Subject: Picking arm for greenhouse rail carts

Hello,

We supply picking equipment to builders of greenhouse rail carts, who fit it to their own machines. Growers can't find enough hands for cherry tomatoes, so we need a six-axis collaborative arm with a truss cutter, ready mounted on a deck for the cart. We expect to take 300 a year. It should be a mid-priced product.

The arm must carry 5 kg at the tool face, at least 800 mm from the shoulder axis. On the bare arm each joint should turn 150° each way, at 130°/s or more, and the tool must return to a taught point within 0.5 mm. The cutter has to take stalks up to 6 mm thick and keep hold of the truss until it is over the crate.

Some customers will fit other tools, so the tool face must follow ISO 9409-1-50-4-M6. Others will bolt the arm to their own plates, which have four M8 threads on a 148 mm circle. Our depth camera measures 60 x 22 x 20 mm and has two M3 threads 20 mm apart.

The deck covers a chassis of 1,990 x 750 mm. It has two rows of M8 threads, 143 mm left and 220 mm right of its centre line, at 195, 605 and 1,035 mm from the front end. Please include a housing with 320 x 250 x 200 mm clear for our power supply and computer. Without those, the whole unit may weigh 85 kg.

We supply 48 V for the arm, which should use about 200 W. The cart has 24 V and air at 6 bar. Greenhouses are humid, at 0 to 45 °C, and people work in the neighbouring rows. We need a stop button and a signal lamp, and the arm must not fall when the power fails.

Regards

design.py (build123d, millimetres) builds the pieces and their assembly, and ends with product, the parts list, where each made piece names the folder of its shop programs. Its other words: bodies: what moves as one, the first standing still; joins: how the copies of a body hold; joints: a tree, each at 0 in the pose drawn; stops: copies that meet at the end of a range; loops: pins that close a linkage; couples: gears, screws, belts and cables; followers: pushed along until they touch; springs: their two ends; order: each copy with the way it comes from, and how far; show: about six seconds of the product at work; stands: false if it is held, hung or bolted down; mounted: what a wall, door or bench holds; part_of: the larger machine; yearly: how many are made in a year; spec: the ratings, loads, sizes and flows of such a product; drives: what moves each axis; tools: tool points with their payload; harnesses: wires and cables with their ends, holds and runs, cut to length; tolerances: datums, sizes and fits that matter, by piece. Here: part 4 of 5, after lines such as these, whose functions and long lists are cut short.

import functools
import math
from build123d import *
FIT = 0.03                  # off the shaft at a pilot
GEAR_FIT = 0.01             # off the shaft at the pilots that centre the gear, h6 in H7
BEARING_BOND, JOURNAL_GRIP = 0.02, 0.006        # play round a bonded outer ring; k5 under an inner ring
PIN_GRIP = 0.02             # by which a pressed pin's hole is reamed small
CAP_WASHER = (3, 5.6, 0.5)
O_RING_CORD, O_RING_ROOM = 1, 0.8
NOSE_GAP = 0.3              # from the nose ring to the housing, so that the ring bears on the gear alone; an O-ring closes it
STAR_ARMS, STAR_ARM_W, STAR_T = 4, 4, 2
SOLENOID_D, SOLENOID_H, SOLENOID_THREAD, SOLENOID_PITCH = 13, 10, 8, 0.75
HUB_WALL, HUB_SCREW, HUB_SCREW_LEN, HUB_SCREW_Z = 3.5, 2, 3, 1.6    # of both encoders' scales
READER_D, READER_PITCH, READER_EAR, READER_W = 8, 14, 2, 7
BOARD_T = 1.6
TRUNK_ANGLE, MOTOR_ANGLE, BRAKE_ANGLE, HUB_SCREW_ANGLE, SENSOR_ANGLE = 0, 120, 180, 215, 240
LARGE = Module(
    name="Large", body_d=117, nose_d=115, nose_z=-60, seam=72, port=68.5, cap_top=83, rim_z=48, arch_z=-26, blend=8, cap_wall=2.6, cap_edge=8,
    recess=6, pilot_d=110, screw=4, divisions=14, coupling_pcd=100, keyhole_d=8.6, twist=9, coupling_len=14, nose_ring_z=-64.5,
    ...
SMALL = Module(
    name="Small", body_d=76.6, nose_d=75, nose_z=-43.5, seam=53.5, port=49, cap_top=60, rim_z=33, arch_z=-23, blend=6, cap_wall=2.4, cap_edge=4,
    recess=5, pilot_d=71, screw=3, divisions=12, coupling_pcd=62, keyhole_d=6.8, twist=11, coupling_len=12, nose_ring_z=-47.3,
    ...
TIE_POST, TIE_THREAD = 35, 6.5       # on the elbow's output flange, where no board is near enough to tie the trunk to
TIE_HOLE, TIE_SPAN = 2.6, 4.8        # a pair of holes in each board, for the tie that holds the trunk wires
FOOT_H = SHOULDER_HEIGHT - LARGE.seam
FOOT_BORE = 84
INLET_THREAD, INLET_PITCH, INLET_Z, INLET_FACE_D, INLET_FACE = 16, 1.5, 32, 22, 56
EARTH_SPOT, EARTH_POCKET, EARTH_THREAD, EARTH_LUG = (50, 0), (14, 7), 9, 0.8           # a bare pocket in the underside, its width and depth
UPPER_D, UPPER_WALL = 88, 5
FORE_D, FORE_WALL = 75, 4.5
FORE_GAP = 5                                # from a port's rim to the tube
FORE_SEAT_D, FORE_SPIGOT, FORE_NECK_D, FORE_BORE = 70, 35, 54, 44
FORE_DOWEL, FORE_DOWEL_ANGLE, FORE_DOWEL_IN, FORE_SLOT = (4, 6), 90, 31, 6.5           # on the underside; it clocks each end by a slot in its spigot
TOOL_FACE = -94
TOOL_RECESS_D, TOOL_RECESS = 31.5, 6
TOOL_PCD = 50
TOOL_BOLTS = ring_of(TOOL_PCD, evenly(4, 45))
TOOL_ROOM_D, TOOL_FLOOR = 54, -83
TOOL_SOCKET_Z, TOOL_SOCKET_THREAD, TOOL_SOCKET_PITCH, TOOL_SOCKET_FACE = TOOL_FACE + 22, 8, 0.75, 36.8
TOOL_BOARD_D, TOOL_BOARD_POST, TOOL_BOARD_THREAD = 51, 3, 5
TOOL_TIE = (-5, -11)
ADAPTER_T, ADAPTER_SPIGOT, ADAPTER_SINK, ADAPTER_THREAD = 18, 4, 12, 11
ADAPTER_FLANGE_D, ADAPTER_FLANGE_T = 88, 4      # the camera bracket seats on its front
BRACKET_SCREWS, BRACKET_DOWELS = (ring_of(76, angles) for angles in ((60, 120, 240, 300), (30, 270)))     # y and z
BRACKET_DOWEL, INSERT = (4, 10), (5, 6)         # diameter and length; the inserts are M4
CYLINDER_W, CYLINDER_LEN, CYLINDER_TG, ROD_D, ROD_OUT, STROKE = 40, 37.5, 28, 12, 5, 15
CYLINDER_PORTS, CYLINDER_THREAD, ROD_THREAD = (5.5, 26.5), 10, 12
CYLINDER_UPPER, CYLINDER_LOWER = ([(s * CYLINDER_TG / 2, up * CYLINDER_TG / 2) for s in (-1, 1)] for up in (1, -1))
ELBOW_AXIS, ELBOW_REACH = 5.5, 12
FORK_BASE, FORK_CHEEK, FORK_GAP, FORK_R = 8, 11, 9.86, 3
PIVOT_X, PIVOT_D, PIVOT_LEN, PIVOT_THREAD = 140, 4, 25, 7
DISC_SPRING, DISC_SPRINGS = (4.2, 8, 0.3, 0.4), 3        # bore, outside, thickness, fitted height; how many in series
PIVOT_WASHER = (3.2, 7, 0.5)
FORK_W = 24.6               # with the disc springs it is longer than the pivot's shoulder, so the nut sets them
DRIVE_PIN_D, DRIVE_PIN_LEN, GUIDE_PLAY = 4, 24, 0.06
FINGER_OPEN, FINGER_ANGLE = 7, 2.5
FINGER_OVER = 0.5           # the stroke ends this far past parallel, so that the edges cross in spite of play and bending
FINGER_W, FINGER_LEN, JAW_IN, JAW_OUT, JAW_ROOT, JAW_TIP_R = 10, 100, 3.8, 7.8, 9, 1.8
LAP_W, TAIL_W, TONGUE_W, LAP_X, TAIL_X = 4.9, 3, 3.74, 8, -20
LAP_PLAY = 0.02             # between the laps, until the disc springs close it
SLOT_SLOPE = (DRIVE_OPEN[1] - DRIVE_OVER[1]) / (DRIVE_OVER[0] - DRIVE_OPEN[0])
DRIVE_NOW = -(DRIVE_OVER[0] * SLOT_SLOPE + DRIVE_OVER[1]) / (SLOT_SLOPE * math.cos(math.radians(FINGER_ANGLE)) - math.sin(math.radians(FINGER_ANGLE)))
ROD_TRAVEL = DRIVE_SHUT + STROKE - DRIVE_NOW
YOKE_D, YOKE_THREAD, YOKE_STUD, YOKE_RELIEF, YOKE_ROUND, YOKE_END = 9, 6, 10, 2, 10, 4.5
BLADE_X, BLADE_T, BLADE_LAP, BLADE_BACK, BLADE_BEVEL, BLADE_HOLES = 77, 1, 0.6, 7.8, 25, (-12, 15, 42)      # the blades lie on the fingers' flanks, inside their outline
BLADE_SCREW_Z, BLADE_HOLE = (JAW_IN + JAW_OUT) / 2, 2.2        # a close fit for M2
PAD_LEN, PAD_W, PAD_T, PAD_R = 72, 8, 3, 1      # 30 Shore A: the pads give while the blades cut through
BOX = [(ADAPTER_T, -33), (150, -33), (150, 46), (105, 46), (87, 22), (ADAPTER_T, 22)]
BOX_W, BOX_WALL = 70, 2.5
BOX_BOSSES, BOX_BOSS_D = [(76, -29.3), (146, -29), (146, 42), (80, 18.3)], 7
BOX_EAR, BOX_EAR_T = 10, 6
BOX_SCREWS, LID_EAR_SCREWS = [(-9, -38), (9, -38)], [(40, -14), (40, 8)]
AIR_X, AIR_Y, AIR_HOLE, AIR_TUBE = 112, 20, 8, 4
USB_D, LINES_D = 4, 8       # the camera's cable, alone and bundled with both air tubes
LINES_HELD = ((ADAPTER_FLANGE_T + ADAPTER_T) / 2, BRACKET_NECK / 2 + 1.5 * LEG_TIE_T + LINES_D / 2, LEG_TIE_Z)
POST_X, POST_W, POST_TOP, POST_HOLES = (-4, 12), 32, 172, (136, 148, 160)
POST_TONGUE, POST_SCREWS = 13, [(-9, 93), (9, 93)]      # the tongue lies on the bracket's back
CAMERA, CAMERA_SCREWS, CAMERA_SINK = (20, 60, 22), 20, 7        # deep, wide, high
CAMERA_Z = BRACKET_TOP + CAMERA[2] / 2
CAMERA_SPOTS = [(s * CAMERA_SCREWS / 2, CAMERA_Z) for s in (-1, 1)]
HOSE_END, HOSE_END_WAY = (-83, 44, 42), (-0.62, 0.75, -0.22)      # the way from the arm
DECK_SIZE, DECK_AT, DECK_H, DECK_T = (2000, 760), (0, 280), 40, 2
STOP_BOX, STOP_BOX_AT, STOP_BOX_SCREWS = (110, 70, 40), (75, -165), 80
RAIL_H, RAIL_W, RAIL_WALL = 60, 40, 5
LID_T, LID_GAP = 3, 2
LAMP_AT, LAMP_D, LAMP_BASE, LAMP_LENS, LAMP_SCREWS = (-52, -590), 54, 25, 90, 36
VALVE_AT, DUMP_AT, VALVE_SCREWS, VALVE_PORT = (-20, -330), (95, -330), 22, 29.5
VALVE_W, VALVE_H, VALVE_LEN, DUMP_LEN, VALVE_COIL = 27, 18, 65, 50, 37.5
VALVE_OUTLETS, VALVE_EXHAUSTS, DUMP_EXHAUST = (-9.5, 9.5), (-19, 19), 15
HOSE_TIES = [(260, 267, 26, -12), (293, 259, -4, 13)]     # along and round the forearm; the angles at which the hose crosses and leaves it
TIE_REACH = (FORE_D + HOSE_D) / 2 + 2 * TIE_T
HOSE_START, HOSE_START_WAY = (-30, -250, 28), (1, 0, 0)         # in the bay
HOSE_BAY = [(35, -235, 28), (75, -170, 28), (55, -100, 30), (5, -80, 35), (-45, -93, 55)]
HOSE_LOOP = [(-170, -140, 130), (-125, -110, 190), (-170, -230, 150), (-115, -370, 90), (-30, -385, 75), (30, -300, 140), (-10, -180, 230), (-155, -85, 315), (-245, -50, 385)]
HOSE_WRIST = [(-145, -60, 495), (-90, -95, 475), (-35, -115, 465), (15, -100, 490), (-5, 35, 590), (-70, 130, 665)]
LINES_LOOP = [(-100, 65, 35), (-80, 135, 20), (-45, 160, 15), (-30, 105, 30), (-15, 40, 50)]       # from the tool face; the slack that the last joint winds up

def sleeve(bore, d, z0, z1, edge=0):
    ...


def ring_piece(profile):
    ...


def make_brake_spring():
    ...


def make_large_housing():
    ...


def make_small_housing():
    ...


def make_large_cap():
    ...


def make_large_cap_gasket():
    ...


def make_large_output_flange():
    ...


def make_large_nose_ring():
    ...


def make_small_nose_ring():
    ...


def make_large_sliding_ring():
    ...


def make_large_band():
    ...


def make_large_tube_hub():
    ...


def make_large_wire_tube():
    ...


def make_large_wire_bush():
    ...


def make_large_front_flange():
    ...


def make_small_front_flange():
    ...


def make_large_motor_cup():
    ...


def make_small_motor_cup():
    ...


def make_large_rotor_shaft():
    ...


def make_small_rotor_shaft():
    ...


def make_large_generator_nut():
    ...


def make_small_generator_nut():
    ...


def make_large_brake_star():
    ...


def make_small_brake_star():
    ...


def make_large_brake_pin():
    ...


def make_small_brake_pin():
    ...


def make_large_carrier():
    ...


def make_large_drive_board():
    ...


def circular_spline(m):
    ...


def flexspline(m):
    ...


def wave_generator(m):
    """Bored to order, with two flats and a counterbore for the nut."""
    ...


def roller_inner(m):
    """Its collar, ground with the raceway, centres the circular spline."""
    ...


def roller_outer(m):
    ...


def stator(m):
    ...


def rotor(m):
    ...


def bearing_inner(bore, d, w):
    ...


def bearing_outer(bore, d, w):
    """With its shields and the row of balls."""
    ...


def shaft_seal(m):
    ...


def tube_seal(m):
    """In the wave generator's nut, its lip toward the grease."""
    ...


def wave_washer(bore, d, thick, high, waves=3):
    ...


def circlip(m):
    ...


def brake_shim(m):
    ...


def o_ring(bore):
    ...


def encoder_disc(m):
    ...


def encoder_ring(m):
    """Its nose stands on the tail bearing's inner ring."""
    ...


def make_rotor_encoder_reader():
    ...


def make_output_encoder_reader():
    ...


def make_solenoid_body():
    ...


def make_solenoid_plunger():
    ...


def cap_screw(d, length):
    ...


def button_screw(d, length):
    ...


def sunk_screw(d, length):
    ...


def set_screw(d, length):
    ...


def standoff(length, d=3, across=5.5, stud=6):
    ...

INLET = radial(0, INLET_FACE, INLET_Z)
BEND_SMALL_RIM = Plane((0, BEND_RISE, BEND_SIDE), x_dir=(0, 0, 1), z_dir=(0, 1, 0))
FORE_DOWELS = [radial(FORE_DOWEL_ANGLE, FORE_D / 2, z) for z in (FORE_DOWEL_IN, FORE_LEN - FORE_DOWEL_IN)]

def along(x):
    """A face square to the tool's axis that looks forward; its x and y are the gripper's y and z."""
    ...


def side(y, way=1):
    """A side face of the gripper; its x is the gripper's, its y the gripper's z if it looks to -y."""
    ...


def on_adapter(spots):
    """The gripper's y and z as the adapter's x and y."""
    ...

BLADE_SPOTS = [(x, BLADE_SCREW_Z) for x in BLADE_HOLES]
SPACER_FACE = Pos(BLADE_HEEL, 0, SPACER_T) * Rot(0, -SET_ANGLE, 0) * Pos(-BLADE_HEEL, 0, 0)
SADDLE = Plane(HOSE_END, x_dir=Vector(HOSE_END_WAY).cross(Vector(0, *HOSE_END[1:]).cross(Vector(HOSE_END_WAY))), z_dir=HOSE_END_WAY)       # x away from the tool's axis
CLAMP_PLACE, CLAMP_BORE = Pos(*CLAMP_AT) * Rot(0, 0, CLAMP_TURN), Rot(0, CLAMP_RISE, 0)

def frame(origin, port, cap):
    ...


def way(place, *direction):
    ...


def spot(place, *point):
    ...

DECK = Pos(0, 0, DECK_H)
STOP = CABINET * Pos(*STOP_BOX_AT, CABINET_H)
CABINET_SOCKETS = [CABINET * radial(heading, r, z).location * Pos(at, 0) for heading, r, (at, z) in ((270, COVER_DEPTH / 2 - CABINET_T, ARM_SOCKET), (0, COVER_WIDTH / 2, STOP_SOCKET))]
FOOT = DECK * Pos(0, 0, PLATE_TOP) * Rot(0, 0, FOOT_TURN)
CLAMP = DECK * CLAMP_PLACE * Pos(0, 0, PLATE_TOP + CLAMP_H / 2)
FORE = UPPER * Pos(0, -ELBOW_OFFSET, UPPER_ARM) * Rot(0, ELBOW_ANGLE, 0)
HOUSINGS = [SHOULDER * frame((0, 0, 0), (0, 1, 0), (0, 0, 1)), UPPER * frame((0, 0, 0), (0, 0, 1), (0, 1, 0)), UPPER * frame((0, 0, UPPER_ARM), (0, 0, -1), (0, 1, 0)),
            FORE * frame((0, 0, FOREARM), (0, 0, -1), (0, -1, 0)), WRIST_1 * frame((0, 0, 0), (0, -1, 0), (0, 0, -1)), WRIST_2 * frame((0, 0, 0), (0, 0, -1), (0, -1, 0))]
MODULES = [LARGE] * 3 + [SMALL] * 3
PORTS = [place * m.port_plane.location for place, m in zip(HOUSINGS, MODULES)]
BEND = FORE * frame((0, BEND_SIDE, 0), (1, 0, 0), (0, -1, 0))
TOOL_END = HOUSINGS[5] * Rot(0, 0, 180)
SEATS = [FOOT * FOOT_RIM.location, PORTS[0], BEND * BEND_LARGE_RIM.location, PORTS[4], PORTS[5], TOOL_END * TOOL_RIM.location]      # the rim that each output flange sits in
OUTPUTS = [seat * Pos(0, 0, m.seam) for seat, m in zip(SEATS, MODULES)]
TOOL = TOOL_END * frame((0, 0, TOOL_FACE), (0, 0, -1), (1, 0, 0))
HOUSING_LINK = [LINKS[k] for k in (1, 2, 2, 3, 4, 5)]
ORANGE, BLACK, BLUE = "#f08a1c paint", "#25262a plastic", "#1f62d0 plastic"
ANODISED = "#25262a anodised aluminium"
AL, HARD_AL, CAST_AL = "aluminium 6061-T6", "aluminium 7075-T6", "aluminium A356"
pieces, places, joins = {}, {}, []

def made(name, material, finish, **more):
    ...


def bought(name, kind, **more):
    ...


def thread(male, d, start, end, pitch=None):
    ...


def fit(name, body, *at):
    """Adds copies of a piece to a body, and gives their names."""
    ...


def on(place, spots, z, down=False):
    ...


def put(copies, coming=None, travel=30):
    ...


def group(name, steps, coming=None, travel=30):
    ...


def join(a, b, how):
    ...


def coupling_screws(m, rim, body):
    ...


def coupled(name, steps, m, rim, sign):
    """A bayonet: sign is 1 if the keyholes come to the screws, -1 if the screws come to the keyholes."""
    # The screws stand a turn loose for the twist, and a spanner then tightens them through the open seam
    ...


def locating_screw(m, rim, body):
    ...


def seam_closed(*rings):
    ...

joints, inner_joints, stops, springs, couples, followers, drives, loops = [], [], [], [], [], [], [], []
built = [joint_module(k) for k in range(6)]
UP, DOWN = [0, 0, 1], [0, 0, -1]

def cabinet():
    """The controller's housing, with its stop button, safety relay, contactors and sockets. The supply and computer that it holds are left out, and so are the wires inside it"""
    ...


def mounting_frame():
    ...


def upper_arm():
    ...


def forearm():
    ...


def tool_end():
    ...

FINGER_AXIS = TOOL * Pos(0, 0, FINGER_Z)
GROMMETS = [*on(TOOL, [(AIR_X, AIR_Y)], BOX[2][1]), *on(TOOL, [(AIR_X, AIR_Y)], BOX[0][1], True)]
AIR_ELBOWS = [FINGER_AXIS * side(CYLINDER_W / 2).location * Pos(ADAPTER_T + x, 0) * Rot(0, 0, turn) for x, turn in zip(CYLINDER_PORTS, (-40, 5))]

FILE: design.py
def gripper():
    link, ahead, behind, far, near = "tool", way(TOOL, 1, 0, 0), way(TOOL, -1, 0, 0), way(TOOL, 0, 1, 0), way(TOOL, 0, -1, 0)
    face, pivot = TOOL * frame((0, 0, 0), (0, 0, 1), (1, 0, 0)), FINGER_AXIS * Pos(PIVOT_X, 0, 0)
    stainless = dict(finish="stainless steel")
    tapping, long_tapping = bought("Tapping screw", "TAPPING 2.9x13", **stainless), bought("Long tapping screw", "TAPPING 2.9x16", **stainless)
    adapter = fit(made("Tool adapter", AL, "aluminium"), link, face)
    pin = fit(bought("Tool dowel", "ISO2338 6x12"), link, face * Pos(TOOL_PCD / 2, 0, -5))
    forward, rear = (lambda x, spots, turn=turn: [TOOL * Pos(x, y, z) * Rot(0, turn, 0) for y, z in spots] for turn in (90, -90))
    dowels = fit(bought("Bracket dowel", "ISO2338 {}x{}".format(*BRACKET_DOWEL)), link, *forward(0, BRACKET_DOWELS))
    join(pin + dowels, adapter, "press")

    # The camera's bracket lies on the adapter's flange and on two dowels; the post on it carries the camera.
    plate = fit(made("Camera bracket", "PETG", BLUE), link, TOOL)
    inserts = fit(bought("Threaded insert", f"INSERT M4x{INSERT[1]}"), link, *rear(ADAPTER_FLANGE_T, BRACKET_SCREWS))
    join(inserts, plate, "press")
    camera = bought("Depth camera", "stereo depth camera 60 x 22 x 20, USB-C, 5 V 2.5 W", material="aluminium", finish="aluminium", grams=45,
                    threads=[thread(False, 3, (0, y, 0), (4, y, 0)) for y, z in CAMERA_SPOTS])
    bracket = [put(plate), put(inserts, behind, 10), put(fit(made("Camera post", "PETG", BLUE), link, TOOL), behind), put(fit(long_tapping, link, *rear(POST_X[0], POST_SCREWS)), behind),
               put(fit(camera, link, TOOL * Pos(POST_X[1], 0, CAMERA_Z)), ahead), put(fit(bought("Camera screw", "ISO7380 M3x12", **stainless), link, *rear(POST_X[0] + CAMERA_SINK, CAMERA_SPOTS)), behind)]
    mount = [put(adapter), put(pin, behind, 15), put(dowels, ahead, 20), *group("bracket", bracket, ahead),
             put(fit(bought("Bracket screw", "ISO7380 M4x10", **stainless), link, *rear(0, BRACKET_SCREWS)), behind, 15)]
    steps = [*group("adapter", mount, ahead), put(fit(bought("Adapter screw, thread lock", "ISO4762 M6x12", **stainless), link, *on(face, TOOL_BOLTS, ADAPTER_T - ADAPTER_SINK)), ahead)]

    # a 6 mm stalk takes about 55 N to cut and 15 N to press into the pads before the edges meet. With the valve off the rod draws back and the fingers open.
    # The blades are bare: the arm may pick only while nobody is in its row, and it can't be released without a fixed guard.
    # The stop button can't vent the cylinder until the valves' cable is led to the safety relay.
    kind, barrel = "double-acting pneumatic cylinder, short, bore 25, stroke 15, rod tapped M6", FINGER_AXIS * along(ADAPTER_T).location
    cylinder = fit(bought("Air cylinder body", kind, material="aluminium", finish="aluminium", grams=105,
                          threads=[*[thread(False, 5, (CYLINDER_W / 2, 0, z), (CYLINDER_W / 2 - 5, 0, z)) for z in CYLINDER_PORTS],
                                   *[thread(False, 6, (x, y, CYLINDER_LEN), (x, y, CYLINDER_LEN - CYLINDER_THREAD)) for x, y in CYLINDER_LOWER]]), link, barrel)
    cylinder += fit(bought("Air cylinder rod", kind, material="stainless steel", finish="stainless steel", grams=28,
                           threads=[thread(False, YOKE_THREAD, (0, 0, CYLINDER_LEN + ROD_OUT), (0, 0, CYLINDER_LEN + ROD_OUT - ROD_THREAD))]), "yoke", barrel * Pos(0, 0, ROD_TRAVEL))
    yoke = fit(made("Yoke", "stainless steel 303", "stainless steel"), "yoke", barrel * Pos(0, 0, CYLINDER_LEN + ROD_OUT + ROD_TRAVEL))
    join(yoke, cylinder[1:], "glue")        # thread lock
    fork = fit(made("Gripper fork", AL, ANODISED), link, pivot * side(0, -1).location)
    fingers, blades = [], []
    for body, s in (("upper finger", 1), ("lower finger", -1)):
        swung = pivot * Rot(0, -s * FINGER_ANGLE, 0)
        outer = LAP_W + LAP_PLAY / 2
        finger = fit(made("Finger", "stainless steel 420", "blackened steel"), body, swung * side(s * outer, -s).location)
        pad = fit(made("Finger pad", "rubber EPDM", "black rubber"), body, swung * Pos(FINGER_LEN - JAW_TIP_R - PAD_LEN / 2, 0, min(s * JAW_IN, s * (JAW_IN - PAD_T))))
        join(pad, finger, "glue")
        flank = outer if s > 0 else FINGER_W - outer
        flat = lambda y: swung * Plane((BLADE_X, y, 0), x_dir=(-1, 0, 0), z_dir=(0, s, 0)).location
        blade = flat(flank) * SPACER_FACE if s > 0 else flat(flank + BLADE_T)       # the blades' flat faces look at each other
        own = []
        if s > 0:
            own.append(put(fit(made("Blade spacer", "stainless steel 420", "blackened steel"), body, flat(flank)), far, 10))
        own += [put(fit(made("Blade", "stainless steel 420", "blackened steel"), body, blade), far, 10),
                put(fit(bought("Blade screw, thread lock", "ISO4762 M2x5", finish="blackened steel"), body, *on(blade, BLADE_SPOTS, BLADE_T * (s > 0), s < 0)), far, 15)]
        fingers += group(body, [put(finger), put(pad, way(swung, 0, 0, -s), 10)], *(() if s > 0 else (near, 20)))
        blades = own + blades       # the lower blade first: the upper one laps over it
        slot = way(swung, *(Vector(-1, 0, s * SLOT_SLOPE).normalized()))
        inner_joints.append({"name": body, "type": "hinge", "on": link, "moves": body, "at": spot(pivot, 0, 0, 0), "axis": way(TOOL, 0, -s, 0), "range": [-FINGER_OVER - FINGER_ANGLE, FINGER_OPEN - FINGER_ANGLE]})
        loops.append({"between": [body, "yoke"], "type": "slot", "at": spot(pivot, -DRIVE_NOW, 0, 0), "axis": far, "along": slot})
    drive_pin = fit(bought("Drive pin", f"hardened dowel pin {DRIVE_PIN_D} m6 x {DRIVE_PIN_LEN}, steel, ISO 8734", material="hardened steel, 60 HRC", finish="ground steel", grams=2.4),
                    "yoke", pivot * Pos(-DRIVE_NOW, 0, 0) * side(-DRIVE_PIN_LEN / 2).location)
    join(drive_pin, yoke, "press")
    # The screw's shoulder ends 0.8 inside the far cheek, so the lock nut sets the disc springs: 0.9 of a turn from touching gives 100 N on the laps.
    # The laps, flanks, blades and spacer are ground to 0.005, and the fingers spring apart by the blades' set: 10 to 15 N on the edges where they cross.
    cheek, room = pivot * side(-FORK_W / 2, -1).location, DISC_SPRING[3]
    discs = fit(bought("Pivot disc spring", "disc spring DIN 2093 B 8 x 4.2 x 0.3, stainless, free height 0.55, 100 N at 0.4", material="spring steel", finish="stainless steel", grams=0.1, flexible=True), link,
                *[cheek * Pos(0, 0, room * (n + n % 2)) * Rot(180 * (n % 2), 0, 0) for n in range(DISC_SPRINGS)])
    pivot_screw = fit(bought("Pivot screw", f"shoulder screw {PIVOT_D} x {PIVOT_LEN}, M3, hardened stainless steel", material="hardened stainless steel, 50 HRC", finish="ground steel", grams=3.6,
                             threads=[thread(True, 3, (0, 0, -PIVOT_LEN), (0, 0, -PIVOT_LEN - PIVOT_THREAD))]), link, cheek * Pos(0, 0, DISC_SPRINGS * room))
    pivot_washer = fit(bought("Pivot washer", "ISO7089 M3", **stainless), link, pivot * side(FORK_W / 2).location)
    pivot_nut = fit(bought("Pivot nut", "ISO10511 M3", **stainless), link, pivot * side(FORK_W / 2 + PIVOT_WASHER[2]).location)
    elbow = bought("Air elbow", "miniature hose elbow M5, 4 mm tube, with clamping sleeve, 10 bar", material="brass", finish="nickel", grams=4, threads=[thread(True, 5, (0, 0, 0), (0, 0, -4))])
    hand = [put(cylinder), put(fit(elbow, link, *AIR_ELBOWS), far, 15), put(yoke, ahead, 15), put(fork, ahead, 60),
            put(fit(bought("Fork screw, thread lock", "ISO4762 M6x16", **stainless), link, *on(barrel, CYLINDER_LOWER, CYLINDER_LEN + FORK_BASE)), ahead),
            *group("fingers", fingers + blades, ahead, 60), put(drive_pin, near, 35), *[put([disc], near, 10) for disc in discs],
            put(pivot_screw, near, 35), put(pivot_washer, far, 10), put(pivot_nut, far, 10)]
    steps += [*group("hand", hand, ahead), put(fit(bought("Cylinder screw, thread lock", "ISO4762 M5x55", **stainless), link, *on(barrel, CYLINDER_UPPER, CYLINDER_LEN + FORK_BASE)), ahead, 60)]

    white = "#dcdcd6 plastic"
    ears = lambda spots: put(fit(long_tapping, link, *forward(ADAPTER_T + BOX_EAR_T, spots)), ahead, 20)
    box = fit(made("Gripper box", "PETG", white), link, TOOL)
    apron = fit(made("Finger apron", "foam", "black rubber"), link, FINGER_AXIS * along(BOX[1][0]).location)
    join(apron, box, "glue")
    grommets = fit(bought("Air grommet", f"rubber grommet, bore {AIR_TUBE}, for a hole of {AIR_HOLE} in a wall of {BOX_WALL}, grey", material="rubber", finish="#a8aaa6 rubber", grams=0.4), link, *GROMMETS)
    join(grommets, box, "snap")
    steps += [*group("box", [put(box), *[put([grommet], way(at, 0, 0, 1), 10) for grommet, at in zip(grommets, GROMMETS)]], ahead, 240), ears(BOX_SCREWS), put(apron, ahead, 100)]
    lid = [put(fit(made("Gripper lid", "PETG", white), link, TOOL), far, 20), ears(LID_EAR_SCREWS), put(fit(tapping, link, *[TOOL * Pos(x, BOX_W / 2, z) * Rot(-90, 0, 0) for x, z in BOX_BOSSES]), far, 20)]
    travel = [-ROD_TRAVEL, STROKE - ROD_TRAVEL]
    joints.append({"name": "fingers", "type": "slide", "on": link, "moves": "yoke", "at": spot(pivot, -DRIVE_NOW, 0, 0), "axis": ahead, "range": travel})
    stops.extend({"joint": "fingers", "at": end, "between": drive_pin + fork} for end in travel)
    drives.append({"joint": "fingers", "by": cylinder, "rated": 220, "peak": 294, "speed": 50})
    return steps + lid


TIES = [FORE * Rot(0, 0, angle) * Pos(0, 0, z) for z, angle, *slant in HOSE_TIES]


def hose_holds():
    saddle = fit(made("Hose saddle", "PA12", BLACK), "wrist 2", TOOL)
    ties = fit(bought("Hose tie", "cable tie 4.8 x 450, natural", material="pa6", finish="white plastic", grams=2.6, flexible=True), "forearm", *TIES)
    leg = fit(bought("Bracket tie", "cable tie 2.5 x 100, black", material="pa6", finish=BLACK, grams=0.3, flexible=True), "tool", TOOL)
    end = fit(bought("Saddle tie", "cable tie 4.8 x 160, black", material="pa6", finish=BLACK, grams=1, flexible=True), "wrist 2", TOOL)
    join(saddle, ["Small housing-3"], "glue"), join(ties, ["Forearm tube-1"], "tie"), join(leg, ["Camera bracket-1"], "tie"), join(end, saddle, "tie")
    return [put(saddle, way(TOOL, *Vector(0, *HOSE_END[1:]).normalized())), {"put": ties + leg + end, "in_place": "tied"}]


def coupled_module(k, m, rim, sign, body):
    """Joint k, with the screws in its port unless the upper tube sits there."""
    screws = [coupling_screws(MODULES[k], PORTS[k], HOUSING_LINK[k])] if k not in (1, 2) else []
    return [*coupled(f"J{k + 1}", built[k][0] + screws, m, rim, sign), locating_screw(m, rim, body)]


order = [put(fit(made("Deck", "steel DC01", "#3f86c8 paint"), "base", DECK * Pos(*DECK_AT, 0))), *cabinet(), *mounting_frame(),
         *coupled_module(0, LARGE, SEATS[0], 1, "base"), *coupled_module(1, LARGE, SEATS[1], 1, "shoulder"), *upper_arm(), *forearm(),
         *coupled_module(3, SMALL, PORTS[3], -1, "forearm"), *coupled_module(4, SMALL, PORTS[4], -1, "wrist 1"), *coupled_module(5, SMALL, PORTS[5], -1, "wrist 2"),
         *coupled("tool end", tool_end(), SMALL, SEATS[5], -1), locating_screw(SMALL, SEATS[5], "tool"),
         *seam_closed(["Forearm band-1", "Forearm band-2"]), *[step for steps, closing in built for step in closing], *gripper(), *hose_holds()]

# ================================================================ wiring
# Supply: 48 V from the controller in the cabinet, 4 A as a rule and 12 A at most, earth and CAN, through the arm cable to the hybrid base connector. Earth and the data screen end on the foot.
# Two loose power wires and a twisted CAN pair pass from board to board through the hollow shafts: terminal J1 and socket J3 take those led over a board's edge, terminal J2 and socket J4 those led through its middle.
# A joint twists them by 1320 (large) or 1720 (small) degrees a metre along its tube; AWG18 silicone bears 1480, AWG22 2060 and AWG26 3100.
# The controller holds the mains fuse, this rail's 12 A fuse and the resistor that takes the braking energy.
# That fuse guards AWG18 (16 A) as far as the first wrist board. Each wrist board has a 4 A fuse for itself and the AWG22 (9 A) behind it, the tool board one of 1.5 A.
# Stop button, category 1: the safety relay tells the buyer's computer, which must brake the drives to rest over CAN, and 1 s after the press its two contactors open the 48 V and the brake pins rise.
# It is to open the valves' 24 V at once, so that the dump valve vents the cutter; the valves' cable still lacks its entry into the cabinet.
# Drive board: 12 V 1 A for the gates, 5 V 2 A for the encoders, 3.3 V for logic.
#   motor: three-phase bridge, J5. Large: 8.2 A at the crest for 87 N m, 11.3 A without end for J2's 120 N m, 13.2 A for 140 N m, 19.5 A for a second at the peak. Small: 1.6 A, and 5.1 A for a second.
#   brake solenoid: behind a slow 1 A fuse of its own, low-side switch on 48 V, J6, 1 A for 50 ms and then 0.18 A; rotor encoder: J7; output encoder: J8.
# Tool board: 24 V 0.8 A, four digital and two analogue lines, J3, to the M8 socket; it ends the CAN bus.
# From the cart: 24 V for the lamp, 24 V through the stop circuit for both valves, air at 6 bar to the dump valve, USB for the camera; air and USB go up the outer hose.
harnesses = []
BOARDS = [f"{m.name} drive board-{k % 3 + 1}" for k, m in enumerate(MODULES)]
# the middles of the boards' terminals and sockets
SOCKETS = {LARGE: dict(J1=(24, 0), J2=(3, -40.5), J3=(33, 14.3), J4=(26, -11.8), J5=(-35.5, 19.5), J6=(-26, -26), J7=(-4, 32), J8=(-13, -24)),
           SMALL: dict(J1=(14, 0), J2=(-1, -26), J3=(22.5, 12.3), J4=(12.5, -9), J5=(-21, 13), J6=(-19.5, -5), J7=(-4, 17.5), J8=(-11.5, -15.5))}
# where the fitter leads the trunk from a cap standoff to the wire tube, and its CAN pair from there to the plug: x, y and height over the board
TO_TUBE = {LARGE: [(21, -27, 13), (12, -14, 15), (3, -4, 11)], SMALL: [(11, -17.5, 8.5), (6, -9, 11), (1, -2, 8)]}
TO_PLUG = {LARGE: [(15, -41.5, 8), (20, -46, 10), (28, -42, 12), (29, -28, 15)], SMALL: [(9, -26.5, 5), (14, -30, 6), (19, -26, 8), (18, -17, 13)]}
# the tie on a cap standoff: heading, how far from its axis, height over the board, slope in degrees
STANDOFF_TIE = {LARGE: (45, 6, 8, 35), SMALL: (55, 5.3, 6, 35)}
POWER, CAN, STRANDS = 0, 1, ("power", "CAN")
BESIDE = {LARGE: 3.4, SMALL: 2.8}       # the CAN pair lies this far from the power wires, in the same tie
IN_TUBE = {LARGE: (-3.2, 4.4), SMALL: (-1.9, 2.5)}      # and on opposite sides of the wire tube
EDGE_TIE = {LARGE: (2.6, 3.4), SMALL: (2.6, 2.2)}       # their heights in the tie at a board's edge
# free lengths; of the trunk, for power and CAN: from each kind of tie to the terminal or socket, and from hold to hold or to a plug pair
LEADS = {LARGE: {"motor": 66, "rotor encoder": 55, "output encoder": 55, "brake": 70, "edge": (11, 28), "middle": (11, 65)},
         SMALL: {"motor": 72, "rotor encoder": 45, "output encoder": 45, "brake": 50, "edge": (5.5, 26), "middle": (7, 45)}}
TRUNK = {"J1 shaft": (250, 238), "J2 shaft": (262, 246), "J2 port": (150, 150), "Upper arm": (93, 93), "J3 port": (150, 150), "J3 shaft": (232, 215),
         "Forearm": (105, 105), "J4 port": (130, 130), "J4 shaft": (192, 182), "J5 shaft": (187, 183), "J6 shaft": (182, 176)}
TOOL_LEADS, EARTH_LEAD = (21, 12), 55
BEND_TAIL, LINK_TAIL = 130, 110         # to a plug pair, with the slack to join it in the open coupling
PAIR_IN, PAIR_APART, LINK_HELD = 55, 28, 90         # a plug pair lies this far inside its tube, power and CAN this many degrees apart; the tube's wires are glued further in
HOSE = {"valve shut": 135, "valve open": 165, "computer": 270, "bay": 420, "loop": 1130, "ties": 35, "wrist": 620,
        "leg": 310, "camera": 72, "roof": 150, "shut": 110, "floor": 228, "open": 68}
ARM_CABLE, STOP_CABLE = 1020, 390
# where the fitter leads them; the stop button's from the middle of its box
ARM_CABLE_WAY = [(-200, 10, 135), (-260, 70, 200), (-240, 160, 200), (-150, 230, 120), (-40, 300, 88), (60, 390, 92)]
STOP_CABLE_WAY = [(130, 10, 0), (200, 30, -40), (228, 50, -105), (200, 65, -155)]


def harness(name, length, after, ends, points, wires):
    """One run between two ends."""
    a, b = ends
    harnesses.append({"name": name, "after": after, "ends": ends, "runs": [[a, length, *points, b]],
                      "wires": [[net, f"{a}.{k}", f"{b}.{k}", size, amps] for k, (net, size, amps) in enumerate(wires, 1)]})


def polar(at, angle, *rows):
    """Points of (radius, sideways, z) in the half plane at an angle."""
    return [spot(at * Rot(0, 0, angle), *row) for row in rows]


def on_deck(points):
    return [spot(DECK, *point) for point in points]


def lead(copy, place, pitch):
    """Wires that leave a unit along the place's x, side by side along its y."""
    return {"on": copy, "by": "lead", "at": spot(place, 0, 0, 0), "out": way(place, 1, 0, 0), "row": way(place, 0, 1, 0), "pitch": pitch}


def joint_leads(k):
    m, at, large, label = MODULES[k], HOUSINGS[k], MODULES[k] is LARGE, f"J{k + 1}"
    after, top, edge = f"{m.name} cap standoff-{k % 3 * 3 + 1}", m.board_z + BOARD_T, m.board_d / 2
    socket = lambda ref: {"board": BOARDS[k], "ref": ref}
    over = lambda ref, high: [spot(at, *SOCKETS[m][ref], top + high)]
    gap, signal = m.skirt_id / 2 + (8 if large else 6), ("red", "black", "white", "green", "yellow", "blue")
    winding = at * Rot(0, 0, MOTOR_ANGLE) * Pos(m.stator_d / 2 - m.stator_rim - (3 if large else 2.2), 0, m.stack_end + m.winding) * Rot(0, -90 if large else -55, 0)
    size, amps = ("AWG16", 11.3) if large else ("AWG24", 1.6)
    terminal = {"out": way(at * Rot(0, 0, MOTOR_ANGLE), 0, -1, 0)} if large else {"fitted_in_place": True}
    rise = polar(at, MOTOR_ANGLE, (gap - 2, 0.5, m.cup_top - 1), (gap - 1, 0.5, m.carrier_z), (gap - 1, 1, top - 3)) if large else \
        polar(at, MOTOR_ANGLE, (gap, 0.5, m.cup_top - 1), (gap, 1.5, m.carrier_z), (gap, 2, top + 5)) + over("J5", 13.5)
    harness(f"{label} motor", LEADS[m]["motor"], after, {"motor": lead(f"{m.name} motor stator-{k % 3 + 1}", winding, 3 if large else 1.6), "board": {**socket("J5"), **terminal}}, rise,
            [(f"MOT_{phase}", f"{size} {colour} silicone", amps) for phase, colour in zip("UVW", ("red", "yellow", "blue"))])
    harness(f"{label} rotor encoder", LEADS[m]["rotor encoder"], after, {"reader": lead(f"Rotor encoder reader-{k + 1}", at * m.rotor_reader * Pos(READER_W / 2, 0, 2.5), 0.9), "board": socket("J7")},
            polar(at, MOTOR_ANGLE, (gap - 2, -3.2, m.board_z - 3), (gap - 2, -3.2, top + 6)) + over("J7", 12),
            [(net, f"AWG30 {colour} PTFE", 0.03) for net, colour in zip(("+5V", "GND", "ENC_A", "ENC_B", "ENC_Z"), signal)])
    harness(f"{label} output encoder", LEADS[m]["output encoder"], after, {"reader": lead(f"Output encoder reader-{k + 1}", at * m.output_reader * Pos(READER_W / 2, 0, 4), 0.9), "board": socket("J8")},
            polar(at, SENSOR_ANGLE, (gap - 1, 1, m.board_z - 2), (gap - 1, 1, top + 6)) + over("J8", 12),
            [(net, f"AWG30 {colour} PTFE", 0.06) for net, colour in zip(("+5V", "GND", "ABS_SCK", "ABS_MISO", "ABS_MOSI", "ABS_CS"), signal)])
    solenoid = at * Pos(*m.solenoid_spot, m.carrier_top + 4) * Rot(0, 0, 270 if large else 235) * Pos(SOLENOID_D / 2, 0, 0)
    rise = polar(at, SENSOR_ANGLE, (gap, -9, m.carrier_top + 6), (gap + 4, -2, m.board_z), (gap + 3, -3, top + 6)) if large else polar(at, 196, (edge - 3, 0, m.carrier_top + 5), (edge + 1.6, 0, m.board_z), (edge - 1, 0, top + 8))
    harness(f"{label} brake", LEADS[m]["brake"], after, {"solenoid": lead(f"Brake solenoid body-{k + 1}", solenoid, 1), "board": socket("J6")}, rise + over("J6", 12),
            [("+48V_BRAKE", "AWG28 red PTFE", 0.18), ("BRAKE", "AWG28 black PTFE", 0.18)])


def trunk_end(end, hold=None, length=0, to_end=(), onward=()):
    """One end of the power wires or of the CAN pair: its hold, the length and the points from there to the end, and the points from there toward the far end."""
    return dict(end=end, hold=hold, length=length, to_end=list(to_end), onward=list(onward))


def board_end(strand, k, refs, tie, lengths, to_plug, onward):
    m, at = MODULES[k], HOUSINGS[k]
    if strand == POWER:
        return trunk_end({"board": BOARDS[k], "ref": refs[POWER], "by": "screw", "out": way(at, 1, 0, 0)}, tie, lengths[POWER], [], onward)
    over = [spot(at, x, y, m.board_z + BOARD_T + high) for x, y, high in (*to_plug, (*SOCKETS[m][refs[CAN]], 13))]
    return trunk_end({"board": BOARDS[k], "ref": refs[CAN]}, tie, lengths[CAN], over, onward)


def by_edge(strand, k):
    """Tied at a board's edge, then down past the motor and out through the port's window."""
    m, at = MODULES[k], HOUSINGS[k]
    r, aside = m.way_r + 6.4, BESIDE[m] * (strand - 0.4)
    tie = {"tie": BOARDS[k], "at": spot(at, m.way_r + 1, (strand - 0.5) * TIE_SPAN / 2, m.board_z + BOARD_T + EDGE_TIE[m][strand]), "along": way(at, *Vector(1, 0, -0.5).normalized())}
    return board_end(strand, k, ("J1", "J3"), tie, LEADS[m]["edge"], [(m.way_r - 4, 5, 8)], [spot(at, x, aside, z) for x, z in ((r, m.carrier_top), (r, 10), (m.port_face - 3, 0))])


def by_middle(strand, k):
    """Tied to a cap standoff, then down the wire tube."""
    m, at = MODULES[k], HOUSINGS[k]
    top, (heading, off, high, slope), aside = m.board_z + BOARD_T, STANDOFF_TIE[m], BESIDE[m] * strand
    beside = at * Pos(*m.standoff_spots[2], top + high) * Rot(0, 0, heading) * Rot(0, -slope, 0) * Pos(0, off - 0.8 * strand, aside)
    tie = {"tie": f"{m.name} cap standoff-{k % 3 * 3 + 3}", "at": spot(beside, 0, 0, 0), "along": way(beside, 1, 0, 0)}
    return board_end(strand, k, ("J2", "J4"), tie, LEADS[m]["middle"], TO_PLUG[m],
                     [*[spot(at, x + IN_TUBE[m][strand], y + aside / 3, top + z) for x, y, z in TO_TUBE[m]], *[spot(at, IN_TUBE[m][strand], 0, z) for z in (top, m.star_z, m.stack_z, m.cam_z, m.mouth_z - 3)]])


def plug_pair(strand, rim, tube, r, outer, inner):
    """A plug pair on the wall inside a tube's mouth: the half on the joint's wires, and the tube's own end; outer and inner name them by harness and side."""
    hand = (1, -1)[strand]
    line = rim * Rot(0, 0, hand * PAIR_APART / 2)
    half = lambda name, side, facing: {"on": tube, "by": ("XT30", "JST SM 2")[strand], "mates": f"{name} {STRANDS[strand]}.{side}",
                                       "at": spot(line, r - 4.5, 0, PAIR_IN), "out": way(line, 0, 0, facing), "row": way(line, 0, 1, 0)}
    glue = {"by": "glue", "on": tube, "at": spot(line, r - (2.6, 1.4)[strand], 0, LINK_HELD), "along": way(line, 0, 0, 1)}      # a dab of silicone
    loop = [spot(line * Rot(0, 0, hand * turn), out * r, 0, LINK_HELD + z) for turn, out, z in ((30, 0.6, -22), (100, 0.5, -5), (60, 0.5, 10))]
    return half(*inner, -1), trunk_end(half(*outer, 1), glue, LINK_TAIL, loop)


def trunk(strand):
    """The two loose power wires or the twisted CAN pair from board to board, tied on both sides of each joint, so that neither twist nor weight reaches a terminal or a crimp."""
    # Each joint and each tube gets its wires on the bench. Where two joints meet, the wires that hang from one are led through the open port of the next and into its
    # terminals; stripped ends and CAN plugs pass the wire tubes as they are. At both ends of the upper tube and of the forearm a plug pair is joined just before the coupling closes.
    inlet = trunk_end(lead("Base connector-1", FOOT * Pos(INLET_FACE - 12, 0, INLET_Z + 4 * strand) * Rot(0, 0, 180), (3, 1.2)[strand]),        # its leads are potted in
                      onward=[spot(FOOT, 15, 0, INLET_Z - 8 + 4 * strand)])
    over_tool = lambda x, y, high: spot(TOOL_END, x + BESIDE[SMALL] * strand - 1, y, TOOL_FLOOR + TOOL_BOARD_POST + BOARD_T + high)
    tool = trunk_end({"board": "Tool board-1", "ref": ("J1", "J2")[strand]},
                     {"tie": "Tool board-1", "after": "Tool board screw-1", "at": over_tool(*TOOL_TIE, (2.6, 2)[strand]), "along": way(TOOL_END, 0, -1, 0)}, TOOL_LEADS[strand],
                     onward=[over_tool(*p) for p in ((0, -18, 5), (7, -14, 7), (3, -5, 9))])
    post = OUTPUTS[2] * Pos(*LARGE.tie_spots[0], LARGE.flange_face - TIE_POST + 7) * Rot(0, 135, 0) * Pos(0, 5.6 - 0.8 * strand, BESIDE[LARGE] * strand - 1)
    post_tie = {"tie": "Tie post-1", "at": spot(post, 0, 0, 0), "along": way(post, 1, 0, 0)}
    upper, fore = ("Upper tube-1", UPPER_D / 2 - UPPER_WALL), ("Forearm tube-1", FORE_D / 2 - FORE_WALL)
    from_j2, upper_in = plug_pair(strand, PORTS[1], *upper, ("J2 port", "out"), ("Upper arm", "in"))
    to_j3, upper_out = plug_pair(strand, PORTS[2], *upper, ("J3 port", "in"), ("Upper arm", "out"))
    from_j3, fore_in = plug_pair(strand, BEND * BEND_SMALL_RIM.location, *fore, ("J3 shaft", "out"), ("Forearm", "in"))
    to_j4, fore_out = plug_pair(strand, PORTS[3], *fore, ("J4 port", "in"), ("Forearm", "out"))
    fused = "+48V>+48V_IN"      # to a board's fuse
    # name, laid after, first end, second end, power wire, amps, net
    for name, after, first, second, size, amps, plus in (
            ("J1 shaft", "@J1", inlet, by_middle(strand, 0), "AWG18", 8, "+48V"),
            ("J2 shaft", "@J2", by_edge(strand, 0), by_middle(strand, 1), "AWG18", 7, "+48V"),
            ("J2 port", "Large cap standoff-4", by_edge(strand, 1), trunk_end(from_j2), "AWG18", 5, "+48V"),
            ("Upper arm", "Upper tube flange-2", upper_in, upper_out, "AWG18", 5, "+48V"),
            ("J3 port", "Large cap standoff-7", trunk_end(to_j3), by_edge(strand, 2), "AWG18", 5, "+48V"),
            ("J3 shaft", "Large cap standoff-7", by_middle(strand, 2), trunk_end(from_j3, post_tie, BEND_TAIL), "AWG18", 3, "+48V"),
            ("Forearm", "Forearm end-2", fore_in, fore_out, "AWG18", 3, "+48V"),
            ("J4 port", "Small cap standoff-1", trunk_end(to_j4), by_edge(strand, 3), "AWG18", 3, fused),
            ("J4 shaft", "@J5", by_middle(strand, 3), by_edge(strand, 4), "AWG22", 2, fused),
            ("J5 shaft", "@J6", by_middle(strand, 4), by_edge(strand, 5), "AWG22", 1.3, fused),
            ("J6 shaft", "@J6", by_middle(strand, 5), tool, "AWG22", 0.5, fused)):
        run = ["in", *([first["length"], *first["to_end"][::-1], "first hold"] if first["hold"] else []), TRUNK[name][strand], *first["onward"], *second["onward"][::-1],
               *(["second hold", second["length"], *second["to_end"]] if second["hold"] else []), "out"]
        wires = ([(plus, f"{size} red", amps), ("GND", f"{size} black", amps)], [("CANH", "AWG26 white", 0.05), ("CANL", "AWG26 blue", 0.05)])[strand]
        harnesses.append({"name": f"{name} {STRANDS[strand]}", "after": after, "ends": {"in": first["end"], "out": second["end"]},
                          "holds": {label: side["hold"] for label, side in (("first hold", first), ("second hold", second)) if side["hold"]},
                          "runs": [run if strand == POWER else {"via": run, "cover": "twisted"}],
                          "wires": [[net, f"in.{pin}", f"out.{pin}", f"{kind} silicone", load] for pin, (net, kind, load) in enumerate(wires, 1)]})


def outer_hose():
    """A corrugated hose from the bay to the wrist, with the camera's cable and the cylinder's two tubes."""
    tool, valve = lambda *point: spot(TOOL, *point), DECK * Pos(*VALVE_AT, RAIL_H - VALVE_H / 2)
    ends = {"camera": {"on": "Depth camera-1", "by": "USB-C", "at": tool(POST_X[1] + CAMERA[0] / 2 - 2, CAMERA[1] / 2, CAMERA_Z), "out": way(TOOL, 0, 1, 0), "row": way(TOOL, 1, 0, 0), "exit": way(TOOL, 0, 0, -1)},
            "computer": {"by": "open", "at": spot(DECK, 20, VALVE_AT[1] - 90, 15), "out": [-1, 0, 0]}}
    for name, elbow, y in zip(("open", "shut"), (2, 1), VALVE_OUTLETS):
        mouth = AIR_ELBOWS[elbow - 1] * Pos(ELBOW_REACH, 0, ELBOW_AXIS)
        ends[name] = {"on": f"Air elbow-{elbow}", "by": "fitting", "at": spot(mouth, 0, 0, 0), "out": way(mouth, 1, 0, 0)}
        ends["valve " + name] = {"on": "Air valve-1", "by": "fitting", "at": spot(valve, -VALVE_PORT, y, 0), "out": [-1, 0, 0]}
    holds = {"bay": {"at": spot(DECK, *HOSE_START), "along": way(DECK, *Vector(HOSE_START_WAY).normalized())},
             "clamp": {"by": "Hose clamp-2", "at": spot(CLAMP, 0, 0, 0), "along": way(CLAMP * CLAMP_BORE, -1, 0, 0)},
             **{f"tie {k}": {"by": f"Hose tie-{k}", "after": f"Hose tie-{k}", "at": spot(at, TIE_REACH, 0, 0), "along": way(at * Rot(*tie[2:], 0), 0, 0, 1)} for k, (at, tie) in enumerate(zip(TIES, HOSE_TIES), 1)},
             "saddle": {"by": "Saddle tie-1", "after": "Saddle tie-1", "at": tool(*HOSE_END), "along": way(TOOL, *SADDLE.z_dir)},
             "leg": {"by": "Bracket tie-1", "after": "Bracket tie-1", "at": tool(*LINES_HELD), "along": way(TOOL, 1, 0, 0)},
             **{name: {"by": f"Air grommet-{k}", "at": spot(at, 0, 0, -BOX_WALL / 2), "along": way(at, 0, 0, 1)} for k, (name, at) in enumerate(zip(("roof", "floor"), GROMMETS), 1)}}
    runs = [*[[end, HOSE[end], spot(DECK, -85, -290, 35), "bay"] for end in ("valve shut", "valve open", "computer")],
            {"via": ["bay", HOSE["bay"], *on_deck(HOSE_BAY), "clamp", HOSE["loop"], *on_deck(HOSE_LOOP), "tie 1", HOSE["ties"], "tie 2", HOSE["wrist"], *on_deck(HOSE_WRIST), "saddle"], "cover": "conduit 16"},
            ["saddle", HOSE["leg"], *[tool(*point) for point in LINES_LOOP], "leg", HOSE["camera"], tool(40, 42, 64), tool(30, 44, 84), "camera"],
            ["leg", HOSE["roof"], tool(40, 34, 64), tool(75, 26, 88), "roof", HOSE["shut"], tool(100, 24, 12), tool(70, 26, 6), "shut"],
            ["leg", HOSE["floor"], tool(36, 44, 36), tool(24, 52, 0), tool(12, 48, -36), tool(32, 36, -58), tool(75, 24, -62), "floor", HOSE["open"], "open"]]
    cables = [{"kind": "black USB robot cable", "d": USB_D, "from": "computer", "to": "camera", "amps": 0.7},
              *[{"kind": "blue PU hose", "d": AIR_TUBE, "from": "valve " + name, "to": name} for name in ("shut", "open")]]
    harnesses.append({"name": "Outer hose", "after": "@box", "ends": ends, "holds": holds, "runs": runs, "cables": cables})


for k in range(6):
    joint_leads(k)
trunk(POWER)
trunk(CAN)
harness("Earth lead", EARTH_LEAD, "Earth screw-1", {"inlet": lead("Base connector-1", FOOT * Pos(INLET_FACE - 12, 0, INLET_Z - 4) * Rot(0, 0, 180), 3),
                                                    "foot": {"on": "Earth screw-1", "by": "ring M4", "at": spot(FOOT, *EARTH_SPOT, EARTH_POCKET[1]), "out": way(FOOT, -1, 0, 0), "row": DOWN}},
        [spot(FOOT, FOOT_BORE / 2 - 18, 0, INLET_Z / 2)], [("FE", "AWG18 green-yellow silicone", 0)])
harness("Tool socket lead", 20, "Tool board screw-1", {"socket": lead("Tool socket-1", TOOL_END * Pos(TOOL_SOCKET_FACE - 7, 0, TOOL_SOCKET_Z) * Rot(0, 0, 180), 0.8), "board": {"board": "Tool board-1", "ref": "J3", "fitted_in_place": True}}, [],
        [(net, f"AWG30 {colour} PTFE", 0.8 if k < 2 else 0.1) for k, (net, colour) in enumerate(zip(("GND", "+24V", "IO2", "IO3", "IO0", "AI1", "IO1", "AI0"), ("white", "brown", "green", "yellow", "grey", "pink", "blue", "red")))])
harnesses.append({"name": "Lamp lead", "after": "Lid screw-1", "runs": [["lamp", 115, "cart"]],
                  "ends": {"lamp": {"on": "Signal lamp base-1", "by": "M8 4", "at": spot(DECK, *LAMP_AT, RAIL_H + LID_T), "out": DOWN, "exit": [1, 0, 0]}, "cart": {"by": "open", "at": spot(DECK, LAMP_AT[0] + 110, LAMP_AT[1], 25), "out": [-1, 0, 0]}},
                  "cables": [{"kind": "4x0.25 cable", "d": 4.4, "from": "lamp", "to": "cart",
                              "cores": [[net, str(k), str(k), colour, 0.13] for k, (net, colour) in enumerate((("RED", "brown"), ("GREEN", "white"), ("GND", "blue"), ("AMBER", "black")), 1)]}]})

for name, (x, y), length in (("Air valve", VALVE_AT, VALVE_LEN), ("Dump valve", DUMP_AT, DUMP_LEN)):
    coil = DECK * Pos(x, y - length / 2 - VALVE_COIL, RAIL_H - 10)
    harness(name + " lead", 100, "Valve screw-1", {"valve": lead(name + "-1", coil * Rot(0, 0, -90), 2), "cart": {"by": "open", "at": spot(coil, 60, -50, -30), "out": [-1, 0, 0]}}, [],
            [("+24V_STOP", "AWG24 red", 0.13), (name.split()[0].upper(), "AWG24 black", 0.13)])
air_port = lambda copy, at, side: {"on": copy, "by": "fitting", "at": spot(DECK, at[0] + side * VALVE_PORT, at[1], RAIL_H - VALVE_H / 2), "out": [side, 0, 0]}
for name, length, ends in (("Air supply", 80, {"from": {"by": "open", "at": spot(DECK, DUMP_AT[0] + 80, DUMP_AT[1] + 50, 30), "out": [0, -1, 0]}, "to": air_port("Dump valve-1", DUMP_AT, 1)}),
                           ("Air to valve", DUMP_AT[0] - VALVE_AT[0] - 2 * VALVE_PORT, {"from": air_port("Dump valve-1", DUMP_AT, -1), "to": air_port("Air valve-1", VALVE_AT, 1)})):
    harnesses.append({"name": name, "after": "Valve screw-1", "ends": ends, "runs": [["from", length, "to"]], "cables": [{"kind": "blue PU hose", "d": AIR_TUBE, "from": "from", "to": "to"}]})
plugged = lambda copy, kind, at, mouth: {"on": copy, "by": kind, "at": spot(at, 0, 0, mouth), "out": way(at, 0, 0, 1)}
harnesses.append({"name": "Arm cable", "runs": [["foot", ARM_CABLE, *on_deck(ARM_CABLE_WAY), "cabinet"]],
                  "ends": {"foot": plugged("Base connector-1", "M17 7", FOOT * INLET.location, 22), "cabinet": plugged("Cabinet connector-1", "M17 7", CABINET_SOCKETS[0], 22)},
                  "cables": [{"kind": "black hybrid robot cable 3x2.5 with a screened twisted pair", "d": 12, "from": "foot", "to": "cabinet",
                              "cores": [[net, pin, pin, colour, amps] for net, pin, colour, amps in
                                        (("+48V", "1", "red 2.5 mm2", 8), ("GND", "2", "black 2.5 mm2", 8), ("FE", "4", "green-yellow 2.5 mm2", 0),
                                         ("CANH", "5", "white 0.25 mm2", 0.05), ("CANL", "6", "blue 0.25 mm2", 0.05))]}]})
harnesses.append({"name": "Stop cable", "runs": [["button", STOP_CABLE, *[spot(STOP, *point) for point in STOP_CABLE_WAY], "cabinet"]],
                  "ends": {"button": lead("Stop button box-1", STOP * Pos(STOP_BOX[0] / 2, 0, 8), 1), "cabinet": plugged("Stop socket-1", "M12 4", CABINET_SOCKETS[1], 15)},
                  "cables": [{"kind": "black 4x0.34 cable", "d": 5.5, "from": "button", "to": "cabinet",
                              "cores": [[net, str(k), str(k), colour, 0.1] for k, (net, colour) in enumerate((("STOP_A", "brown"), ("STOP_A_BACK", "white"), ("STOP_B", "blue"), ("STOP_B_BACK", "black")), 1)]}]})
outer_hose()


def sized(*features, datum=None):
    """Round features as point, size and position; plane faces as point and place, from the face on which the datum lies."""
    return {"general": "ISO 2768-mK", **({"datums": [list(datum)]} if datum else {}),
            "features": [{"at": list(at), **dict(zip(("size", "position") if len(bands) == 2 else ("place",), bands))} for at, *bands in features]}


def joint_tolerances(m):
    """From the housing's nose over ledge, motor cup, front flange, gear and nose ring the bands add up to 0.19 of the NOSE_GAP."""
    seat, pilot, rim, tube = (m.bearing[1] + BEARING_BOND) / 2, m.flange_d / 2, m.roller_d / 2 - 1, m.tube_d / 2
    flanks = [((m.groove_d / 2 + 0.15, 0, z), 0.03) for z in (m.clip_z[0], m.clip_z[1] + m.clip_t)]       # the circlips bear on them
    return {f"{m.name} housing": sized(((-m.roller_d / 2, 0, m.front_z), "H7", 0.05), ((m.port - m.recess / 2, m.pilot_d / 2, 0), "H8", 0.05), ((-m.roller_d / 2 - 1, 0, m.nose_z), 0.03), datum=(-rim, 0, m.ledge_z)),
            f"{m.name} front flange": sized(((0, (m.roller_d - GEAR_FIT) / 2, m.front_z + 1.5), "h6", 0.03), ((0, seat, m.front_bearing_z + 2), "JS7", 0.025), ((rim, 0, m.front_z), 0.02), datum=(rim, 0, m.cup_z)),
            f"{m.name} motor cup": sized(((0, seat, m.rear_bearing_z + 2), "JS7", 0.02), ((rim, 0, m.cup_z), 0.02), datum=(rim, 0, m.ledge_z)),
            f"{m.name} nose ring": sized(((m.nose_r - 0.7, 0, m.nose_z - O_RING_ROOM), 0.02), ((rim + 1.4, 0, m.nose_z - NOSE_GAP), 0.02), ((m.nose_r - 0.7, 0, m.nose_ring_z), 0.05), datum=(rim, 0, m.outer_z)),
            f"{m.name} rotor shaft": sized(*flanks),
            f"{m.name} brake star": sized(((m.star_root / 2 - 1, 0, STAR_T), 0.02)),
            f"{m.name} wire tube": sized(((0, tube, m.stack_z), "h5", 0.01)),
            f"{m.name} tube hub": sized(((0, tube - m.tube_grip / 2, m.tube_z[0] + 3), "H7", 0.02), ((0, (m.hub_spigot - FIT) / 2, m.flange_face + m.hub_t + 2), "h7", 0.02), datum=(m.hub_d / 2 - 0.5, 0, m.flange_face + m.hub_t)),
            f"{m.name} carrier": sized(((0, (m.tail_bearing[1] + BEARING_BOND) / 2, m.tail_bearing_z + 1.5), "JS7", 0.03)),
            f"{m.name} output flange": sized(((-pilot, 0, m.flange_face + 3), "h7", 0.03), ((0, m.hub_spigot / 2, m.flange_face + m.hub_t + 2), "H7", 0.02), ((-m.spline_d / 2 + 0.5, 0, m.spline_z), 0.05),
                                             datum=(-pilot + 1, 0, m.flange_face))}


GROUND = 0.005              # on the ground faces that set the cutter's blades
tolerances = {**joint_tolerances(LARGE), **joint_tolerances(SMALL), "Foot": sized(((0, LARGE.pilot_d / 2, FOOT_H - 3), "H8", 0.05)),
              "Tool flange": sized(((TOOL_PCD / 2 + 3, 0, TOOL_FACE + 3), "H8", 0.03), ((0, TOOL_RECESS_D / 2, TOOL_FACE + 3), "H8", 0.03)),      # ISO 9409-1
              "Tool adapter": sized(((TOOL_PCD / 2 + 3 - PIN_GRIP / 2, 0, 3), "H7", 0.03), *[((x + (BRACKET_DOWEL[0] - PIN_GRIP) / 2, y, 2), "H7", 0.03) for x, y in on_adapter(BRACKET_DOWELS)]),
              "Forearm tube": sized(*[(spot(face.location, (FORE_DOWEL[0] - PIN_GRIP) / 2, 0, -1), "H7", 0.05) for face in FORE_DOWELS]),
              "Forearm end": sized(*[(spot(Rot(0, 0, FORE_DOWEL_ANGLE), FORE_SEAT_D / 2 - 1.5, s * (FORE_DOWEL[0] + FIT) / 2, FORE_GAP + FORE_SPIGOT - 2), 0.02) for s in (-1, 1)]),
              "Finger": sized(((-5, 0, LAP_W), GROUND), ((BLADE_X, BLADE_SCREW_Z, FINGER_W), GROUND), datum=(BLADE_X, BLADE_SCREW_Z, 0)),
              "Blade": sized(((0, BLADE_SCREW_Z, BLADE_T), GROUND), datum=(0, BLADE_SCREW_Z, 0)),
              "Blade spacer": sized((spot(SPACER_FACE, 0, BLADE_SCREW_Z, 0), GROUND), datum=(0, BLADE_SCREW_Z, 0)),
              "Gripper fork": sized(*[((-4, 0, s * FORK_GAP / 2), 0.02) for s in (-1, 1)]),
              "together": [["Mounting plate", "Foot"]]}


def copies(name, piece):
    return [place * piece for place in places[name]]


if __name__ == "__main__":
    assembly = Compound(children=[
        *copies("Large motor cup", make_large_motor_cup()),  # Large motor cup
        *copies("Large motor stator", stator(LARGE)),  # Large motor stator
        *copies("Large motor rotor", rotor(LARGE)),  # Large motor rotor
        *copies("Large rotor shaft", make_large_rotor_shaft()),  # Large rotor shaft
        *copies("Large bearing wave washer", wave_washer(*LARGE.preload)),  # Large bearing wave washer
        *copies("Large front flange", make_large_front_flange()),  # Large front flange
        *copies("Large shaft seal", shaft_seal(LARGE)),  # Large shaft seal
        *copies("Large rotor bearing inner ring", bearing_inner(*LARGE.bearing)),  # Large rotor bearing inner ring
        *copies("Large rotor bearing outer ring", bearing_outer(*LARGE.bearing)),  # Large rotor bearing outer ring
        *copies("Large wave generator", wave_generator(LARGE)),  # Large wave generator
        *copies("Large generator nut", make_large_generator_nut()),  # Large generator nut
        *copies("Large tube seal", tube_seal(LARGE)),  # Large tube seal
        *copies("Large circlip", circlip(LARGE)),  # Large circlip
        *copies("Large brake wave washer", wave_washer(*LARGE.brake_wave)),  # Large brake wave washer
        *copies("Large brake star", make_large_brake_star()),  # Large brake star
        *copies("Large brake shim", brake_shim(LARGE)),  # Large brake shim
        *copies("Large rotor encoder disc", encoder_disc(LARGE)),  # Large rotor encoder disc
        *copies("Encoder set screw, thread lock", set_screw(HUB_SCREW, HUB_SCREW_LEN)),  # Encoder set screw, thread lock
        *copies("Large housing", make_large_housing()),  # Large housing
        *copies("Large flexspline", flexspline(LARGE)),  # Large flexspline
        *copies("Large circular spline", circular_spline(LARGE)),  # Large circular spline
        *copies("Large crossed roller outer ring", roller_outer(LARGE)),  # Large crossed roller outer ring
        *copies("Large crossed roller inner ring", roller_inner(LARGE)),  # Large crossed roller inner ring
        *copies("Large nose ring", make_large_nose_ring()),  # Large nose ring
        *copies("Large gear screw, thread lock", cap_screw(4, 45)),  # Large gear screw, thread lock
        *copies("Large nose O-ring", o_ring(LARGE.land_d)),  # Large nose O-ring
        *copies("Large O-ring", o_ring(LARGE.o_ring)),  # Large O-ring
        *copies("Large output flange", make_large_output_flange()),  # Large output flange
        *copies("Large output screw, thread lock", cap_screw(4, 25)),  # Large output screw, thread lock
        *copies("Large tube hub", make_large_tube_hub()),  # Large tube hub
        *copies("Large wire tube", make_large_wire_tube()),  # Large wire tube
        *copies("Large hub screw, thread lock", sunk_screw(3, 8)),  # Large hub screw, thread lock
        *copies("Tie post", standoff(TIE_POST)),  # Tie post
        *copies("Large wire bush", make_large_wire_bush()),  # Large wire bush
        *copies("Large carrier", make_large_carrier()),  # Large carrier
        *copies("Large tail bearing inner ring", bearing_inner(*LARGE.tail_bearing)),  # Large tail bearing inner ring
        *copies("Large tail bearing outer ring", bearing_outer(*LARGE.tail_bearing)),  # Large tail bearing outer ring
        *copies("Brake solenoid body", make_solenoid_body()),  # Brake solenoid body
        *copies("Brake solenoid plunger", make_solenoid_plunger()),  # Brake solenoid plunger
        *copies("Large brake pin", make_large_brake_pin()),  # Large brake pin
        *copies("Brake spring", make_brake_spring()),  # Brake spring
        *copies("Rotor encoder reader", make_rotor_encoder_reader()),  # Rotor encoder reader
        *copies("Output encoder reader", make_output_encoder_reader()),  # Output encoder reader
        *copies("Reader screw", cap_screw(2, 5)),  # Reader screw
        *copies("Large output encoder ring", encoder_ring(LARGE)),  # Large output encoder ring
        *copies("Large drive board", make_large_drive_board()),  # Large drive board
        *copies("Carrier screw, thread lock", cap_screw(3, 20)),  # Carrier screw, thread lock
        *copies("Large board post", standoff(LARGE.post)),  # Large board post
        *copies("Board screw", button_screw(3, 6)),  # Board screw
        *copies("Large cap standoff", standoff(LARGE.standoff)),  # Large cap standoff
        *copies("Large sliding ring", make_large_sliding_ring()),  # Large sliding ring
        *copies("Large band", make_large_band()),  # Large band
        *copies("Large cap gasket", make_large_cap_gasket()),  # Large cap gasket
        *copies("Large cap", make_large_cap()),  # Large cap
        *copies("Cap sealing washer", ring_piece(sleeve(*CAP_WASHER[:2], 0, CAP_WASHER[2]))),  # Cap sealing washer
        *copies("Cap screw", cap_screw(3, 10)),  # Cap screw
        *copies("Small motor cup", make_small_motor_cup()),  # Small motor cup
        *copies("Small motor stator", stator(SMALL)),  # Small motor stator
        *copies("Small motor rotor", rotor(SMALL)),  # Small motor rotor
        *copies("Small rotor shaft", make_small_rotor_shaft()),  # Small rotor shaft
        *copies("Small bearing wave washer", wave_washer(*SMALL.preload)),  # Small bearing wave washer
        *copies("Small front flange", make_small_front_flange()),  # Small front flange
        *copies("Small shaft seal", shaft_seal(SMALL)),  # Small shaft seal
        *copies("Small rotor bearing inner ring", bearing_inner(*SMALL.bearing)),  # Small rotor bearing inner ring
        *copies("Small rotor bearing outer ring", bearing_outer(*SMALL.bearing)),  # Small rotor bearing outer ring
        *copies("Small wave generator", wave_generator(SMALL)),  # Small wave generator
        *copies("Small generator nut", make_small_generator_nut()),  # Small generator nut
        *copies("Small tube seal", tube_seal(SMALL)),  # Small tube seal
        *copies("Small circlip", circlip(SMALL)),  # Small circlip
        *copies("Small brake wave washer", wave_washer(*SMALL.brake_wave)),  # Small brake wave washer
        *copies("Small brake star", make_small_brake_star()),  # Small brake star
        *copies("Small brake pin", make_small_brake_pin()),  # Small brake pin
        *copies("Small brake shim", brake_shim(SMALL)),  # Small brake shim
        *copies("Small rotor encoder disc", encoder_disc(SMALL)),  # Small rotor encoder disc
        *copies("Small housing", make_small_housing()),  # Small housing
        *copies("Small flexspline", flexspline(SMALL)),  # Small flexspline
        *copies("Small circular spline", circular_spline(SMALL)),  # Small circular spline
        *copies("Small crossed roller outer ring", roller_outer(SMALL)),  # Small crossed roller outer ring
        *copies("Small crossed roller inner ring", roller_inner(SMALL)),  # Small crossed roller inner ring
        *copies("Small nose ring", make_small_nose_ring()),  # Small nose ring
        *copies("Small gear screw, thread lock", cap_screw(3, 35)),  # Small gear screw, thread lock
        *copies("Small nose O-ring", o_ring(SMALL.land_d)),  # Small nose O-ring
        *copies("Small O-ring", o_ring(SMALL.o_ring)),  # Small O-ring
